Hello,

We supply small biology labs, and need a bench rack for 1.5 ml snap-cap microcentrifuge tubes. Samples are logged in sheets of 128, eight rows of sixteen, so the places must match, and place A1 must be easy to find. We expect to sell 50,000 a year.

The tubes are standard: 10.8 mm across the body, 13 mm at the rim, 39 to 40.6 mm long, with a round tip of 1.8 to 2.6 mm radius. With its cap shut, a tube needs 17 mm along its hinge. At least 6 mm of every tube must stand above the rack for gloved fingers. Caps are pressed shut in the rack, with up to 40 N from a thumb.

The rack also goes into small water baths, so it may measure 300 x 140 mm at most. Water must reach the tubes from the sides and run off when the rack is lifted out. An empty rack must sink. It also sees a freezer at -20 °C, steam at 121 °C, 70% ethanol and dilute bleach. Empty racks are stored stacked and mustn't slide off each other.

We post racks singly, in a packet of 353 x 250 x 25 mm outside. To stay in the postal weight band, the rack may weigh 200 g. The lab can put it together once, by hand, without tools.

We'd like to pay no more than 2.50 euros a rack, packed. Our contract manufacturer machines, bends sheet and wire, moulds and forms plastics and welds, and has toolmakers, platers and resin compounders to call on.

Regards,
Purchasing

The designer's answer:

**What the brief comes down to**

- 128 full tubes of about 2.6 g weigh 333 g, or 3.3 N. That is little. The real load is a 40 N thumb on one tube.
- The rack must be open at the sides, yet the packet leaves less than 25 mm of thickness.
- It must weigh more than the water it displaces, but no more than 200 g.

**Design decisions**

1. **Two thin decks, not a block.** The lower deck carries the tips and the upper one guides the bodies, with open space between for water. A one-piece moulding of this shape would need slides from the sides. At 36 mm high it also wouldn't go into the packet. Two stainless decks of 0.8 mm sheet would weigh about 290 g before any posts.

2. **Walls that fold up from the lower deck.** Loose pillars and screws would fit the packet, but they add parts, tools and cost. I mould six panels onto the base with film hinges. They lie flat in the post and swing up 90° to latch into the upper deck, the grid. So the rack is two pieces. Flat, the base measures about 327 x 188 mm and is 8.9 mm thick. The grid with its keels adds at most 5.5 mm.

3. **Pitch 15.8 x 14.6 mm.** At 17 mm both ways, tube hinges could all point in any one direction, but the rack would grow to about 143 mm wide, over the limit. At the chosen pitch the rack is 265 x 126 mm, and neighbouring tubes stand with their hinges turned diagonally.

4. **A polypropylene that sinks.** The hinge calls for polypropylene, which also bears steam, ethanol and bleach. HDPE would hinge too, but is too soft at 121 °C. The rack has 144 cm³ of material. Plain polypropylene would give 130 g and float. The weight limit allows up to 200 / 144 = 1.39 g/cm³. I choose a copolymer with 31% barium sulphate by weight, at 1.2 g/cm³: 173 g, which sinks with 29 g to spare. This filler takes only 8% of the volume. Talc would need about 16% and put the hinges at risk of cracking.

5. **Seats that centre but don't grip.** Each seat is a square funnel, 6 mm wide at the mouth, with sides at 40° to its axis, through a 2.2 mm floor. That leaves a 2.3 mm drain. The slimmest tip touches the sides 2.8 mm apart, so it still rests on the slopes. A 7 mm mouth would leave a 3.3 mm drain, and that tip would hang on its edge. A round tip leaves the square's corners open to water.

6. **Grid top at 33 mm.** The shortest tube with the slimmest tip reaches 42.6 mm above the bench, so 9.6 mm of it shows above the grid. The posts stand 3 mm higher, and fingers need their 6 mm there too. With the grid top at 35 mm, only 4.6 mm would show beside the posts. At 33 mm it is 6.6 mm, which leaves 0.6 mm for moulding tolerance. This takes 2 mm from the height of the side openings. The openings are 11.2 mm wide, which gives the body 0.4 mm of play, with mouths rounded to 0.6 mm. A dot marks A1.

7. **Ribs that land under the thumb.** A floor stiff enough to span between four corner feet would be heavy. Instead, 17 cross ribs hang under it. Fifteen end 1 mm above the bench and touch down when a cap is pressed. The end columns lie outside the feet, so the two end ribs clear the bench by only 0.3 mm. All run across, which leaves channels open to both sides.

8. **Hinges 0.35 mm thick.** Bent to an outer radius of 1.5 mm, the film stretches by 0.175 / 1.325 = 13%, once. The compound is specified for over 50%. A film of 0.7 mm would stretch 30%. Each long side has two 74.5 mm panels, not one of 228 mm. This shortens the hinges and leaves 79 mm open in the middle.

9. **Latches that close once.** Twelve split tabs on the grid enter windows in the posts. Each prong is 0.75 mm thick and 4.1 mm long, and bends 0.3 mm to pass the throat when centred: 1.5 x 0.75 x 0.3 / 4.1² = 2.0% strain. It then springs back behind a ledge and rests unstressed. The barbs have square backs, and the prongs lean so that a pull runs through their roots. Each post also has a lower window, left free for a middle deck in a later variant.

10. **Shelves and shoulders take the loads.** Shelves inside the posts carry the grid, so the prongs don't. Shoulders beside the inner side posts and the end panels locate it with 0.2 mm of play. The tabs have 0.3 mm a side, because the two mouldings may shrink unequally. One shelf on each end post stands 1.5 mm higher, in a pocket under the grid. With the grid upside down, the end panels can't latch.

11. **Posts that key the stack.** They stand 3 mm above the grid. The angle feet of the next rack stand on the grid beside the four outer side posts, with about 0.4 mm of play across and 1.8 mm along.

**Two moulds without slides**

- At 50,000 a year, injection moulding pays for two steel tools. Machining 128 funnels and 128 openings for each rack would not meet the price.
- The base is moulded with its panels flat, so every window opens along the pull.
- Its sprue enters the middle of the floor and is drilled out to a 5.5 mm drain.
- The panels fill through the thin films and get little packing pressure, so posts and end bars are cored to 2.2 mm.
- The grid is gated at its edge. Its barbs point sideways and need no slides.
- Both pieces come from one lot of compound and cool flat.
- Nothing is bought in for the rack except the compound.

**From packet to bench**

1. Stand the base on its feet.
2. Hold the grid over it, rounded mouths up.
3. Fold up both end panels until their four tabs click.
4. Fold up the side panels in opposite pairs.
5. Check all twelve latches, then load the tubes.

**Check against the brief**

| Target | Verdict |
|---|---|
| 128 places, 8 x 16, A1 marked | met |
| 300 x 140 mm | met: 265 x 126 mm |
| 6 mm of tube showing | met: the shortest tube shows 9.6 mm above the grid, and 42.6 - 36 = 6.6 mm above the post tops |
| Sinks empty, 200 g at most | met by calculation: 173 g against 144 g of water |
| Packet, 353 x 250 x 25 mm outside | met: 327 x 188 x 14.4 mm at most, before the board |
| 40 N on a tube | to be tested; I estimate 9 to 13 MPa against a working limit of 18 MPa |
| Water flow and run-off | open by layout; draining to be tested |
| -20 °C, steam, ethanol, bleach | to be tested on moulded racks |
| Stacking | met: 3 mm of overlap at the posts |
| Assembly by hand | to be tested; I estimate 2 N a tab |
| 2.50 euros | not costed; tools, compound, moulding, drilling and packing must be quoted and added up before release; served by two pieces, no slides, no screws and assembly by the lab |

**What I accept, and what stays open**

- An open cap reaches over two neighbouring places.
- A tube let go at more than about 7° can land beside its seat.
- Only weight holds the tubes. With water up to the grid's top, a tube displaces about 1.8 g and weighs 1 g empty, so one holding less than about 0.8 ml floats up. This stays open: the rack needs a hold-down, which isn't in the model yet, or purchasing must limit the water's depth.
- With all tubes full, the middle ribs may touch the bench.
- Some caps need up to 70 N, which is beyond the load I checked. Scaled up from 40 N, that is up to 23 MPa, past the working limit. Purchasing must say whether such caps are used; if so, the floor must be thicker.
- A finger pressing the middle of the grid reaches the working limit at roughly 25 N, by estimate. A thumb that slips off a cap can bring 40 N, so the grid's bars must be deepened before release.
- Pinching one post at mid-height with 28 N would exceed the working limit beside the lower window, so the rack should be gripped level with a deck. That window serves only a later variant: it must be closed, or the post thickened there, and the sum redone.
- If a tab sits at the end of its side play, one barb holds alone, and its prong bends 0.6 mm on the way in, at 4.0% strain.
- The latches don't reopen.

design.py (build123d, millimetres) builds the pieces and their assembly, and ends with product, the parts list, where each made piece names the folder of its shop programs. Its other words: bodies: what moves as one, the first standing still; joins: how the copies of a body hold; joints: a tree, each at 0 in the pose drawn; loose: taken away before the rest moves; order: each copy with the way it comes from, and how far; show: about six seconds of the product at work; set: formed after fitting; carries: the load of its use; yearly: how many are made in a year; spec: the ratings, loads, sizes and flows of such a product.

FILE: design.py
"""Two-deck rack for 128 microcentrifuge tubes: a base with six fold-up panels, and a snap-in grid."""
import math

from build123d import *


LENGTH, WIDTH, HEIGHT = 265, 126, 36  # the shortest tube stands 6.6 above the posts
DRAFT, FINE_DRAFT = 1, 0.5

# The compound is heavier than water, so that the rack sinks. This filler takes only 8% of the volume,
# and leaves the resin's folding, snapping and shrinkage nearly as they are; talc or glass would crack the hinges.
COMPOUND = "PP copolymer with 31% barium sulphate by weight, 1.2 g/cm3, over 50% strain at break"

# Places
COLUMNS, ROWS = 16, 8
PITCH_X, PITCH_Y = 15.8, 14.6
OPENING, OPENING_R, MOUTH_R = 11.2, 4.5, 0.6  # tube 1.5 hole: 11.0 to 11.6, with a lead-in
SEAT_W, SEAT_R = 6, 0.8  # square: the round tip of a tube 1.5 leaves its corners open to air and water
SEAT_ANGLE = 40  # a side, so that even a slim tip that is pressed down doesn't wedge
MARK_D, MARK_DEPTH, MARK_OUT = 2.4, 0.3, 9.5

# Outline of both decks, flush with the posts
RAIL_STEP = 0.3  # the panels' rails stand so much proud
DECK_L, DECK_W, CORNER_R = LENGTH - 2 * RAIL_STEP, WIDTH - 2 * RAIL_STEP, 5
NOTCH_GAP, NOTCH_R = 1.8, 1  # beside a panel or post

# Seat deck
DECK_Z = 4
FLOOR_T = 2.2
RIM_W, RIM_H = 1.6, 2.8
FOOT_T, FOOT_X, FOOT_Y = 1.6, 7, 5
RIB_T, RIB_L, ROOT_R = 1.2, 112, 0.5  # across only, so that the room under the deck is open at both sides
RIB_CLEAR, END_RIB_CLEAR = 1, 0.3  # above the bench; they land on it when a cap is pressed shut
SPRUE_HOLE_D = 5.5  # a drain in the middle of the floor, where the sprue is drilled out

# Grid
GRID_Z, GRID_T = 30, 3

# Panels; heights count from the deck's underside
PANEL_H = HEIGHT - DECK_Z
RAIL_T, RAIL_H = 3.3, 6.5
POST_W, POST_R, EDGE_R = 14, 1, 0.4
SIDE_L, SIDE_X = 74.5, 76.75
END_L, END_WINDOW_TOP, END_BAR_TOP = 89, 17.5, 28.5
LATCH_HEIGHTS = (15, GRID_Z + GRID_T / 2 - DECK_Z)
RECESS_W, RECESS_H = 6.6, 4.4
CORING_RIM, CORING_ANGLE = 2, 45  # posts and end bars are dished from inside to the floor's thickness

# Film hinge at the root of a mitre groove
HINGE_T, HINGE_R, HINGE_ROOT_R, MITRE_GAP = 0.35, 1.5, 0.25, 0.15
HINGE_LAND = math.pi / 2 * (HINGE_R - HINGE_T / 2)

# Split snap tabs
PLAY = 0.15  # a side
TAB_PLAY = 0.3
PRONG_T, SLIT = 0.75, 1.4
PRONG_L, PRONG_LEAN = 4.1, 0.7  # root to barb; the root stands in line with the catch, so that a pull doesn't open it
CATCH, BARB_L, BARB_LAND, BARB_RAMP = 0.3, 0.7, 0.3, 35
RELIEF_W, PRONG_ROOT_R = 1, 0.45  # slots beside the prongs
KEEL_T, KEEL_H = 1, 2.5  # under the web between a side tab's slots and the openings
RECESS_DEPTH, THROAT_LEAD, THROAT_RAMP = 0.9, 0.4, 12  # the ramp bends the prongs, and clears their lean
THROAT_W, THROAT_H = SLIT + 2 * (PRONG_T + TAB_PLAY), GRID_T + 2 * PLAY
LEDGE = RAIL_STEP + RECESS_DEPTH  # behind the rail's outer face

# What takes the grid's loads off the prongs
SHELF_W, SHELF_T, SHELF_OUT, SHELF_PITCH = 3.6, 2, 1.6, 10  # two inside each post, under the grid
KEY_H = 1.5  # one shelf of each end post stands higher, in a pocket: the grid can't be latched upside down
SHOULDER_L, SHOULDER_PLAY = 1.6, 0.2  # only near the middle of each side, where shrinkage hardly tells

# Tube 1.5 with snap cap
TUBE_L, TUBE_D, TUBE_WALL = 39.5, 10.8, 0.8
CONE_L, CONE_ANGLE, TIP_R = 18, 10, 2.6
FLANGE_D, FLANGE_T = 13, 1.2
CAP_T, CAP_DISH, PLUG_L, PLUG_WALL = 2, 1, 4.5, 0.7
LIP_W, LIP_OUT = 5, 1
STRAP_W, STRAP_T, CAP_REACH = 4, 0.5, 17.5
STRAP_ANGLE = 55  # the way the tubes' hinges point
CLOSED_PLACES = [(1, 5), (2, 5), (3, 5), (4, 6), (5, 6), (6, 6), (7, 6)]
OPEN_PLACES = [(5, 2), (7, 2), (8, 2), (9, 2), (11, 1), (12, 1)]

FLOOR_Z = DECK_Z + FLOOR_T
CONE_APEX = TIP_R / math.sin(math.radians(CONE_ANGLE)) - TIP_R  # below the tip
TIP_Z = FLOOR_Z - SEAT_W / 2 / math.tan(math.radians(SEAT_ANGLE)) + TIP_R / math.sin(math.radians(SEAT_ANGLE)) - TIP_R

# Each panel's frame lies on its outer lower edge: x along the hinge, y outward.
SIDE_PANELS = [(Rot(0, 0, turn) * Pos(x, WIDTH / 2), SIDE_L) for turn in (0, 180) for x in (-SIDE_X, SIDE_X)]
END_PANELS = [(Rot(0, 0, turn) * Pos(0, LENGTH / 2), END_L) for turn in (90, 270)]
PANELS = SIDE_PANELS + END_PANELS
KEY_X = (END_L - POST_W - SHELF_PITCH) / 2
ON_EDGE = (Align.CENTER, Align.MIN)


def place(column, row, z):
    return [(column - (COLUMNS - 1) / 2) * PITCH_X, (row - (ROWS - 1) / 2) * PITCH_Y, z]


def post_centres(length):
    return [side * (length - POST_W) / 2 for side in (-1, 1)]


def posts(panels):
    return [frame * Pos(x, 0) for frame, length in panels for x in post_centres(length)]


def drafted(profile, z, height, angle=DRAFT):
    """A prism from level z, up or down, whose sides lean in by the angle."""
    root = Plane((0, 0, z), z_dir=(0, 0, height))
    with BuildPart() as prism:
        extrude(Pos(0, 0, z) * profile, amount=abs(height), dir=root.z_dir)
        draft(prism.faces().filter_by(Plane.XY, reverse=True), root, angle)
    return prism.part


def deck_outline(notches, depth, inset=0):
    """A deck with notches (frame, width) in its edge."""
    with BuildSketch() as outline:
        RectangleRounded(DECK_L - 2 * inset, DECK_W - 2 * inset, CORNER_R - inset)
        for frame, width in notches:
            with Locations(frame):
                Rectangle(width + 2 * (NOTCH_GAP + inset), 2 * (depth + inset), mode=Mode.SUBTRACT)
    return outline.sketch


def latch_window():
    """The room of a window in a post: a lead-in, a throat that narrows, and a recess in which the barbs catch."""
    throat_l = RAIL_T - THROAT_LEAD - LEDGE
    mouth_w = THROAT_W + 2 * throat_l * math.tan(math.radians(THROAT_RAMP))
    mouth_h = THROAT_H + 2 * throat_l * math.tan(math.radians(DRAFT))
    sections = [(LEDGE, THROAT_W, THROAT_H), (LEDGE + throat_l, mouth_w, mouth_h), (RAIL_T, mouth_w + 2 * THROAT_LEAD, mouth_h + 2 * THROAT_LEAD)]
    recess = drafted(Rectangle(RECESS_W, RECESS_H), LEDGE, -LEDGE, -DRAFT)
    with BuildPart() as window:
        for z, width, height in sections:
            with BuildSketch(Plane.XY.offset(z)):
                Rectangle(width, height)
        loft(ruled=True)
        add(recess)
    return window.part


def dish(x, width, bottom, top):
    """What is cored out of the inner face of a post or bar."""
    outline = RectangleRounded(width - 2 * CORING_RIM, top - bottom - 2 * CORING_RIM, CORING_RIM)
    return Pos(x, (bottom + top) / 2) * drafted(outline, RAIL_T, RAIL_STEP + FLOOR_T - RAIL_T, CORING_ANGLE)


def panel(length):
    """A panel lying on its outer face, as it is moulded: y up the posts, z inward."""
    between_posts = length - 2 * POST_W
    with BuildSketch() as frame:
        Rectangle(length, PANEL_H, align=ON_EDGE)
        with Locations((0, RAIL_H)):
            Rectangle(between_posts, PANEL_H, align=ON_EDGE, mode=Mode.SUBTRACT)
        if length == END_L:
            with Locations((0, END_WINDOW_TOP)):
                Rectangle(between_posts, END_BAR_TOP - END_WINDOW_TOP, align=ON_EDGE)
        fillet(frame.vertices().group_by(Axis.Y)[-1], POST_R)
    window = latch_window()
    shelf = drafted(Rectangle(SHELF_W, SHELF_T, align=(Align.CENTER, Align.MAX)), RAIL_T, SHELF_OUT)
    shelf = chamfer(shelf.edges().group_by(Axis.Z)[-1].sort_by(Axis.Y)[-1], EDGE_R)
    shelf_y, shelves = GRID_Z - DECK_Z, [x + side * SHELF_PITCH / 2 for x in post_centres(length) for side in (-1, 1)]
    dishes = [dish(x, POST_W, RAIL_H, shelf_y - SHELF_T) for x in post_centres(length)]
    if length == END_L:
        dishes.append(dish(0, between_posts, END_WINDOW_TOP, END_BAR_TOP))
    with BuildPart() as part:
        add(drafted(frame.sketch, 0, RAIL_T))
        # the rail stands a little proud of the posts
        with BuildSketch():
            with Locations((0, RAIL_H - RAIL_STEP)):
                Rectangle(length, PANEL_H, align=ON_EDGE)
        extrude(amount=RAIL_STEP, mode=Mode.SUBTRACT)
        post_edges = part.faces().filter_by(Plane.XY).group_by(Axis.Z)[1].edges()
        fillet(post_edges.filter_by(lambda edge: edge.center().Y > RAIL_H + PLAY), EDGE_R)
        # mitre
        with BuildSketch(Plane.YZ):
            Polygon((0, 0), (HINGE_R, 0), (HINGE_R, HINGE_R - MITRE_GAP), (RAIL_T + MITRE_GAP, RAIL_T), (0, RAIL_T), align=None)
        extrude(amount=length / 2, both=True, mode=Mode.SUBTRACT)
        add(dishes, mode=Mode.SUBTRACT)
        with Locations([(x, y) for x in post_centres(length) for y in LATCH_HEIGHTS]):
            add(window, mode=Mode.SUBTRACT)
        with Locations([(x, shelf_y + (KEY_H if length == END_L and math.isclose(abs(x), KEY_X) else 0)) for x in shelves]):
            add(shelf)
    return part.part


def hinge(length, folded):
    """The deck's half of the mitre, the film and its root in the panel, in a panel's frame."""
    root, groove_h = -RAIL_T - MITRE_GAP - RIM_W / 2, HINGE_R - MITRE_GAP
    film_end = Location((0, HINGE_R), 90) if folded else Pos(HINGE_LAND - HINGE_R, 0)
    with BuildPart() as part:
        with BuildSketch(Plane.YZ) as section:
            Polygon((root, 0), (-HINGE_R, 0), (-HINGE_R, groove_h), (-RIM_H - MITRE_GAP, RIM_H), (root, RIM_H), align=None)
            with BuildLine():
                if folded:
                    CenterArc((-HINGE_R, HINGE_R), HINGE_R - HINGE_T / 2, -90, 90)
                else:
                    PolarLine((-HINGE_R, HINGE_T / 2), HINGE_LAND, 0)
            trace(line_width=HINGE_T)
            with Locations(film_end):
                Rectangle(HINGE_R, groove_h, align=Align.MIN)
            corners = [(-HINGE_R, HINGE_T), (film_end * Pos(0, HINGE_T)).position]
            fillet([section.vertices().sort_by_distance(corner)[0] for corner in corners], HINGE_ROOT_R)
        extrude(amount=length / 2 - EDGE_R, both=True)
    return part.part


def panel_place(frame, folded):
    return frame * Pos(0, 0, DECK_Z) * (Rot(90, 0, 0) if folded else Pos(0, HINGE_LAND - 2 * HINGE_R))


def rib(clear):
    """A rib under the floor, with its root."""
    blade = drafted(SlotOverall(RIB_L, RIB_T, rotation=90), DECK_Z, clear - DECK_Z)
    with BuildPart() as part:
        with Locations((0, 0, DECK_Z)):
            Box(RIB_T + 4 * ROOT_R, RIB_L + 4 * ROOT_R, ROOT_R, align=(Align.CENTER, Align.CENTER, Align.MIN))
        add(blade)
        fillet(part.faces().filter_by(Plane.XY).sort_by(Axis.Z)[1].inner_wires()[0].edges(), ROOT_R)
    return part.part


def base_moulding(folded):
    """Seat deck with feet, ribs and six panels."""
    notch = RAIL_T + MITRE_GAP
    deck = drafted(deck_outline(PANELS, notch), DECK_Z, RIM_H)
    tray = drafted(deck_outline(PANELS, notch, RIM_W), FLOOR_Z, RIM_H, -DRAFT)
    tray = fillet(tray.edges().group_by(Axis.Z)[0], ROOT_R)
    # angle feet; in a stack they stand round the outer posts of the rack below
    with BuildSketch() as angle:
        with Locations((SIDE_X + SIDE_L / 2 + NOTCH_GAP + FOOT_T, DECK_W / 2 - FOOT_Y)):
            Rectangle(FOOT_T, FOOT_Y, align=(Align.MAX, Align.MIN))
            Rectangle(FOOT_X, FOOT_T, align=(Align.MAX, Align.MIN))
    leaves = [panel_place(frame, folded) * panel(length) for frame, length in PANELS]
    hinges = [frame * Pos(0, 0, DECK_Z) * hinge(length, folded) for frame, length in PANELS]
    foot, inner_rib, end_rib = drafted(angle.sketch, DECK_Z, -DECK_Z), rib(RIB_CLEAR), rib(END_RIB_CLEAR)
    seat = drafted(Rectangle(SEAT_W, SEAT_W), FLOOR_Z, -FLOOR_T, SEAT_ANGLE)
    seat = fillet(seat.edges().filter_by(Plane.XY, reverse=True), SEAT_R)
    with BuildPart() as base:
        add(foot)
        mirror(about=Plane.YZ)
        mirror(about=Plane.XZ)
        add(deck)
        add(tray, mode=Mode.SUBTRACT)
        with GridLocations(PITCH_X, 0, COLUMNS - 1, 1):
            add(inner_rib)
        with GridLocations(COLUMNS * PITCH_X, 0, 2, 1):
            add(end_rib)
        add([*hinges, *leaves])
        with GridLocations(PITCH_X, PITCH_Y, COLUMNS, ROWS):
            add(seat, mode=Mode.SUBTRACT)
    return base.part


def make_base(folded=True):
    """The base is moulded flat, its sprue is drilled out, and it is folded onto the grid."""
    moulding = base_moulding(folded)
    with BuildPart() as base:
        add(moulding)
        Cylinder(SPRUE_HOLE_D / 2, 2 * HEIGHT, mode=Mode.SUBTRACT)
    return base.part


def through_grid(profile, angle):
    """A prism through the grid, drafted both ways from the parting under the mouths."""
    return drafted(profile, -MOUTH_R, MOUTH_R, angle) + drafted(profile, -MOUTH_R, MOUTH_R - GRID_T, angle)


def opening():
    """The room of one opening: a square with a rounded mouth at z = 0, whose corners are filled by arcs."""
    bore = drafted(Rectangle(OPENING, OPENING), 0, -GRID_T, -FINE_DRAFT)
    with BuildPart() as cell:
        Box(PITCH_X, PITCH_Y, GRID_T, align=(Align.CENTER, Align.CENTER, Align.MAX))
        add(bore, mode=Mode.SUBTRACT)
        fillet(cell.faces().sort_by(Axis.Z)[-1].inner_wires()[0].edges(), MOUTH_R)
    beyond_mouth = OPENING + 3 * MOUTH_R
    return through_grid(RectangleRounded(beyond_mouth, beyond_mouth, OPENING_R), -FINE_DRAFT) - cell.part


def tab_slots(root):
    """The room round and between the two prongs of a tab, in a post's frame."""
    back = root + PRONG_L
    inside, outside, crest, tip = SLIT / 2, SLIT / 2 + PRONG_T, THROAT_W / 2 + CATCH, back + BARB_L
    nose = crest - (BARB_L - BARB_LAND) * math.tan(math.radians(BARB_RAMP))
    with BuildSketch() as prongs:
        Polygon((inside + PRONG_LEAN, root), (outside + PRONG_LEAN, root), (outside, back), (crest, back), (crest, back + BARB_LAND),
                (nose, tip), (inside, tip), (inside, back), align=None)
        mirror(about=Plane.YZ)
    with BuildSketch() as slots:
        with Locations((0, root)):
            Rectangle(2 * (outside + PRONG_LEAN + RELIEF_W), PRONG_L + BARB_L + RELIEF_W, align=ON_EDGE)
        add(prongs.sketch, mode=Mode.SUBTRACT)
        fillet(slots.vertices().group_by(Axis.Y)[0], PRONG_ROOT_R)
    return through_grid(slots.sketch, -FINE_DRAFT)


def make_grid():
    """Top deck with 128 openings and twelve split snap tabs; its top face is z = 0."""
    notch, root = RAIL_T + PLAY, PLAY - LEDGE - PRONG_L
    notches = [(frame, POST_W) for frame in posts(SIDE_PANELS)] + END_PANELS
    outline = deck_outline(notches, notch)
    corners = [v for v in outline.vertices() if abs(v.X) < DECK_L / 2 - 2 * CORNER_R or abs(v.Y) < DECK_W / 2 - 2 * CORNER_R]
    plate, one_opening, slots = drafted(fillet(corners, NOTCH_R), 0, -GRID_T), opening(), tab_slots(root)
    web_y = (root + place(0, ROWS - 1, 0)[1] + OPENING / 2 - WIDTH / 2) / 2
    keel = drafted(Pos(0, web_y) * SlotOverall(POST_W + 2 * NOTCH_GAP, KEEL_T), -GRID_T, -KEEL_H)
    shoulder = through_grid(Pos(0, -notch) * RectangleRounded(2 * NOTCH_GAP, 2 * SHOULDER_L, EDGE_R), FINE_DRAFT)
    beside = SHOULDER_PLAY + NOTCH_GAP
    shoulders = [Rot(0, 0, turn) * Pos(side * (SIDE_X - SIDE_L / 2 - beside), WIDTH / 2) for turn in (0, 180) for side in (-1, 1)]
    shoulders += [frame * Pos(side * (length / 2 + beside), 0) for frame, length in END_PANELS for side in (-1, 1)]
    key_pocket = drafted(Pos(0, -notch) * Rectangle(SHELF_W + 2 * EDGE_R, 2 * (SHELF_OUT + EDGE_R)), -GRID_T, KEY_H + PLAY)
    mark = Pos(place(0, ROWS - 1, 0)) * Pos(-MARK_OUT, 0) * drafted(Circle(MARK_D / 2), 0, -MARK_DEPTH)
    with BuildPart() as grid:
        add(plate)
        fillet(grid.faces().sort_by(Axis.Z)[-1].edges(), MOUTH_R)
        with BuildSketch():
            with Locations(posts(PANELS)), Locations((0, root)):
                Rectangle(THROAT_W + 2 * RELIEF_W, -root, align=ON_EDGE)
        extrude(amount=-GRID_T)
        with Locations(posts(PANELS)):
            add(slots, mode=Mode.SUBTRACT)
        with Locations(posts(SIDE_PANELS)):
            add(keel)
        with Locations(shoulders):
            add(shoulder)
        with Locations([frame * Pos(side * KEY_X, 0) for frame, _ in END_PANELS for side in (-1, 1)]):
            add(key_pocket, mode=Mode.SUBTRACT)
        add(mark, mode=Mode.SUBTRACT)
        with GridLocations(PITCH_X, PITCH_Y, COLUMNS, ROWS):
            add(one_opening, mode=Mode.SUBTRACT)
    return grid.part


def tube_section(wall):
    """Half the tube's outline, a wall's thickness inside it; the tip is at the origin."""
    angle, tip_r = math.radians(CONE_ANGLE), TIP_R - wall
    shoulder = (CONE_L + CONE_APEX) * math.tan(angle) - wall
    with BuildSketch() as section:
        with BuildLine():
            tip = CenterArc((0, TIP_R), tip_r, -90, 90 - CONE_ANGLE)
            Polyline(tip @ 1, (shoulder, CONE_L), (TUBE_D / 2 - wall, TUBE_L - PLUG_L), (TUBE_D / 2 - wall, TUBE_L), (0, TUBE_L), tip @ 0)
        make_face()
    return section.sketch


def cap():
    """The cap as it sits on the tube's rim, z = 0, with its hinge toward +x."""
    plug_r = TUBE_D / 2 - TUBE_WALL
    with BuildPart() as part:
        with BuildSketch():
            Circle(FLANGE_D / 2)
            with Locations((LIP_W / 2 - FLANGE_D / 2 - LIP_OUT, 0)):
                Circle(LIP_W / 2)
        extrude(amount=CAP_T)
        with BuildSketch(Plane.XY.offset(CAP_T)):
            Circle(plug_r - PLUG_WALL)
        extrude(amount=-CAP_DISH, mode=Mode.SUBTRACT)
        fillet(part.edges().group_by(Axis.Z)[-1], EDGE_R)
        with BuildSketch():
            Circle(plug_r)
            Circle(plug_r - PLUG_WALL, mode=Mode.SUBTRACT)
        extrude(amount=-PLUG_L)
    return part.part


def make_tube(closed):
    outer, inner, lid = tube_section(0), tube_section(TUBE_WALL), cap()
    strap_root = FLANGE_D / 2 - STRAP_T
    with BuildPart() as tube:
        with BuildSketch(Plane.XZ):
            add(outer)
            with Locations((0, TUBE_L)):
                Rectangle(FLANGE_D / 2, FLANGE_T, align=(Align.MIN, Align.MAX))
            add(inner, mode=Mode.SUBTRACT)
        revolve(axis=Axis.Z)
        with BuildSketch(Plane.XZ):
            if closed:
                loop_h = FLANGE_T + CAP_T - EDGE_R
                with Locations((FLANGE_D / 2, TUBE_L - FLANGE_T + loop_h / 2)):
                    SlotOverall(CAP_REACH - FLANGE_D, loop_h)
                    SlotOverall(CAP_REACH - FLANGE_D - 2 * STRAP_T, loop_h - 2 * STRAP_T, mode=Mode.SUBTRACT)
                Rectangle(2 * strap_root, 3 * TUBE_L, mode=Mode.SUBTRACT)
            else:
                with Locations((CAP_REACH / 2, TUBE_L - STRAP_T / 2)):
                    Rectangle(CAP_REACH - 2 * strap_root, STRAP_T)
        extrude(amount=STRAP_W / 2, both=True)
        add(Pos(0, 0, TUBE_L) * lid if closed else Pos(CAP_REACH, 0, TUBE_L) * Rot(0, 180, 0) * lid)
    return tube.part


def make_closed_tube():
    return make_tube(closed=True)


def make_open_tube():
    return make_tube(closed=False)


if __name__ == "__main__":
    closed_tube, open_tube = make_closed_tube(), make_open_tube()
    assembly = Compound(children=[
        Location((0, 0, 0)) * make_base(),  # Base-1
        Location((0, 0, GRID_Z + GRID_T)) * make_grid(),  # Grid-1
        *[Location(place(*at, TIP_Z), (0, 0, STRAP_ANGLE)) * closed_tube for at in CLOSED_PLACES],  # Closed tube
        *[Location(place(*at, TIP_Z), (0, 0, STRAP_ANGLE)) * open_tube for at in OPEN_PLACES],  # Open tube
    ])

TUBES = {f"Closed tube-{n}": at for n, at in enumerate(CLOSED_PLACES, 1)} | {f"Open tube-{n}": at for n, at in enumerate(OPEN_PLACES, 1)}
LIFT = 45
TUBE_GRIP = place(*CLOSED_PLACES[0], TIP_Z + TUBE_L)
RACK_GRIP = [-LENGTH / 2, 0, DECK_Z + (END_WINDOW_TOP + END_BAR_TOP) / 2]
RACK = {"material": "PP", "compound": COMPOUND, "finish": "#c4182c plastic"}
TUBE = {"material": "PP medical", "finish": "clear", "grams": 1, "prop": True}

product = {
    "name": "Microcentrifuge tube rack, 128 places",
    "yearly": 50000,
    "pieces": {
        "Base": {"folder": "base", **RACK, "set": True},
        "Grid": {"folder": "grid", **RACK},
        "Closed tube": {"bought": "microcentrifuge tube 1.5 ml, snap cap closed", **TUBE},
        "Open tube": {"bought": "microcentrifuge tube 1.5 ml, snap cap open", **TUBE},
    },
    "bodies": {"rack": ["Base-1", "Grid-1"], **{name.lower(): [name] for name in TUBES}},
    "joins": [["Grid-1", "Base-1", "snap"]],
    "joints": [{"name": f"lift {name.lower()}", "type": "slide", "on": "rack", "moves": name.lower(), "at": place(*at, TIP_Z),
                "axis": [0, 0, 1], "range": [0, LIFT], "loose": True} for name, at in TUBES.items()],
    "order": [
        # The grid is held over the flat base, and the panels are folded up onto its tabs one by one, ends first
        {"put": ["Grid-1"]},
        {"put": ["Base-1"], "from": [0, 0, -1], "travel": HEIGHT},
        {"put": list(TUBES), "from": [0, 0, 1], "travel": LIFT},
    ],
    "show": [
        {"move": {"lift open tube-1": LIFT}, "seconds": 1.5},
        {"move": {"lift closed tube-1": LIFT, "lift open tube-6": LIFT}, "seconds": 1.5},
        {"move": {"lift open tube-1": 0}, "seconds": 1.5},
        {"move": {"lift closed tube-1": 0, "lift open tube-6": 0}, "seconds": 1.5},
    ],
    "carries": [{"on": ["Base-1"], "newtons": 3.3}],  # 128 full tubes
    "spec": {
        "size": [LENGTH, WIDTH, HEIGHT],  # without tubes
        "grams": 173,  # empty, in COMPOUND; the forces of lift and stack go by this
        "mates": [["Grid-1", "tube 1.5 hole"]],
        "wetted": ["Base-1", "Grid-1"],  # by the bath and by spills; only the tube touches the sample
        "meets": ["water", "ethanol", "bleach", "autoclave"],
        "range_c": [-20, 121],
        "loads": [{"on": "Base-1", "newtons": 40, "way": [0, 0, -1], "at": place(*OPEN_PLACES[1], FLOOR_Z)}],  # a thumb shuts a cap
        "acts": [
            {"act": "tube into hole", "joint": "lift closed tube-1", "from": LIFT, "to": 0, "grip": "Closed tube-1", "at": TUBE_GRIP, "hold": "Base-1",
             "by": [["Closed tube-1", "Grid-1"], ["Closed tube-1", "Base-1"]], "curve": [[LIFT, -0.01], [0, -0.01]], "source": "worked"},
            {"act": "tube from hole", "joint": "lift closed tube-1", "from": 0, "to": LIFT, "grip": "Closed tube-1", "at": TUBE_GRIP, "hold": "Base-1",
             "by": [["Closed tube-1", "Grid-1"], ["Closed tube-1", "Base-1"]], "curve": [[0, 0.01], [LIFT, 0.01]], "source": "worked"},
            {"act": "lift", "mate": "bench", "from": 0, "to": 50, "grip": "Base-1", "at": RACK_GRIP,
             "by": ["weight"], "curve": [[0, 0], [1, 1.85], [50, 1.85]], "source": "worked"},
            {"act": "stack", "mate": "empty rack of the same kind", "from": 50, "to": 0, "grip": "Base-1", "at": RACK_GRIP,
             "by": ["weight"], "curve": [[50, -1.7], [1, -1.7], [0, 0]], "source": "worked"},
        ],
    },
}
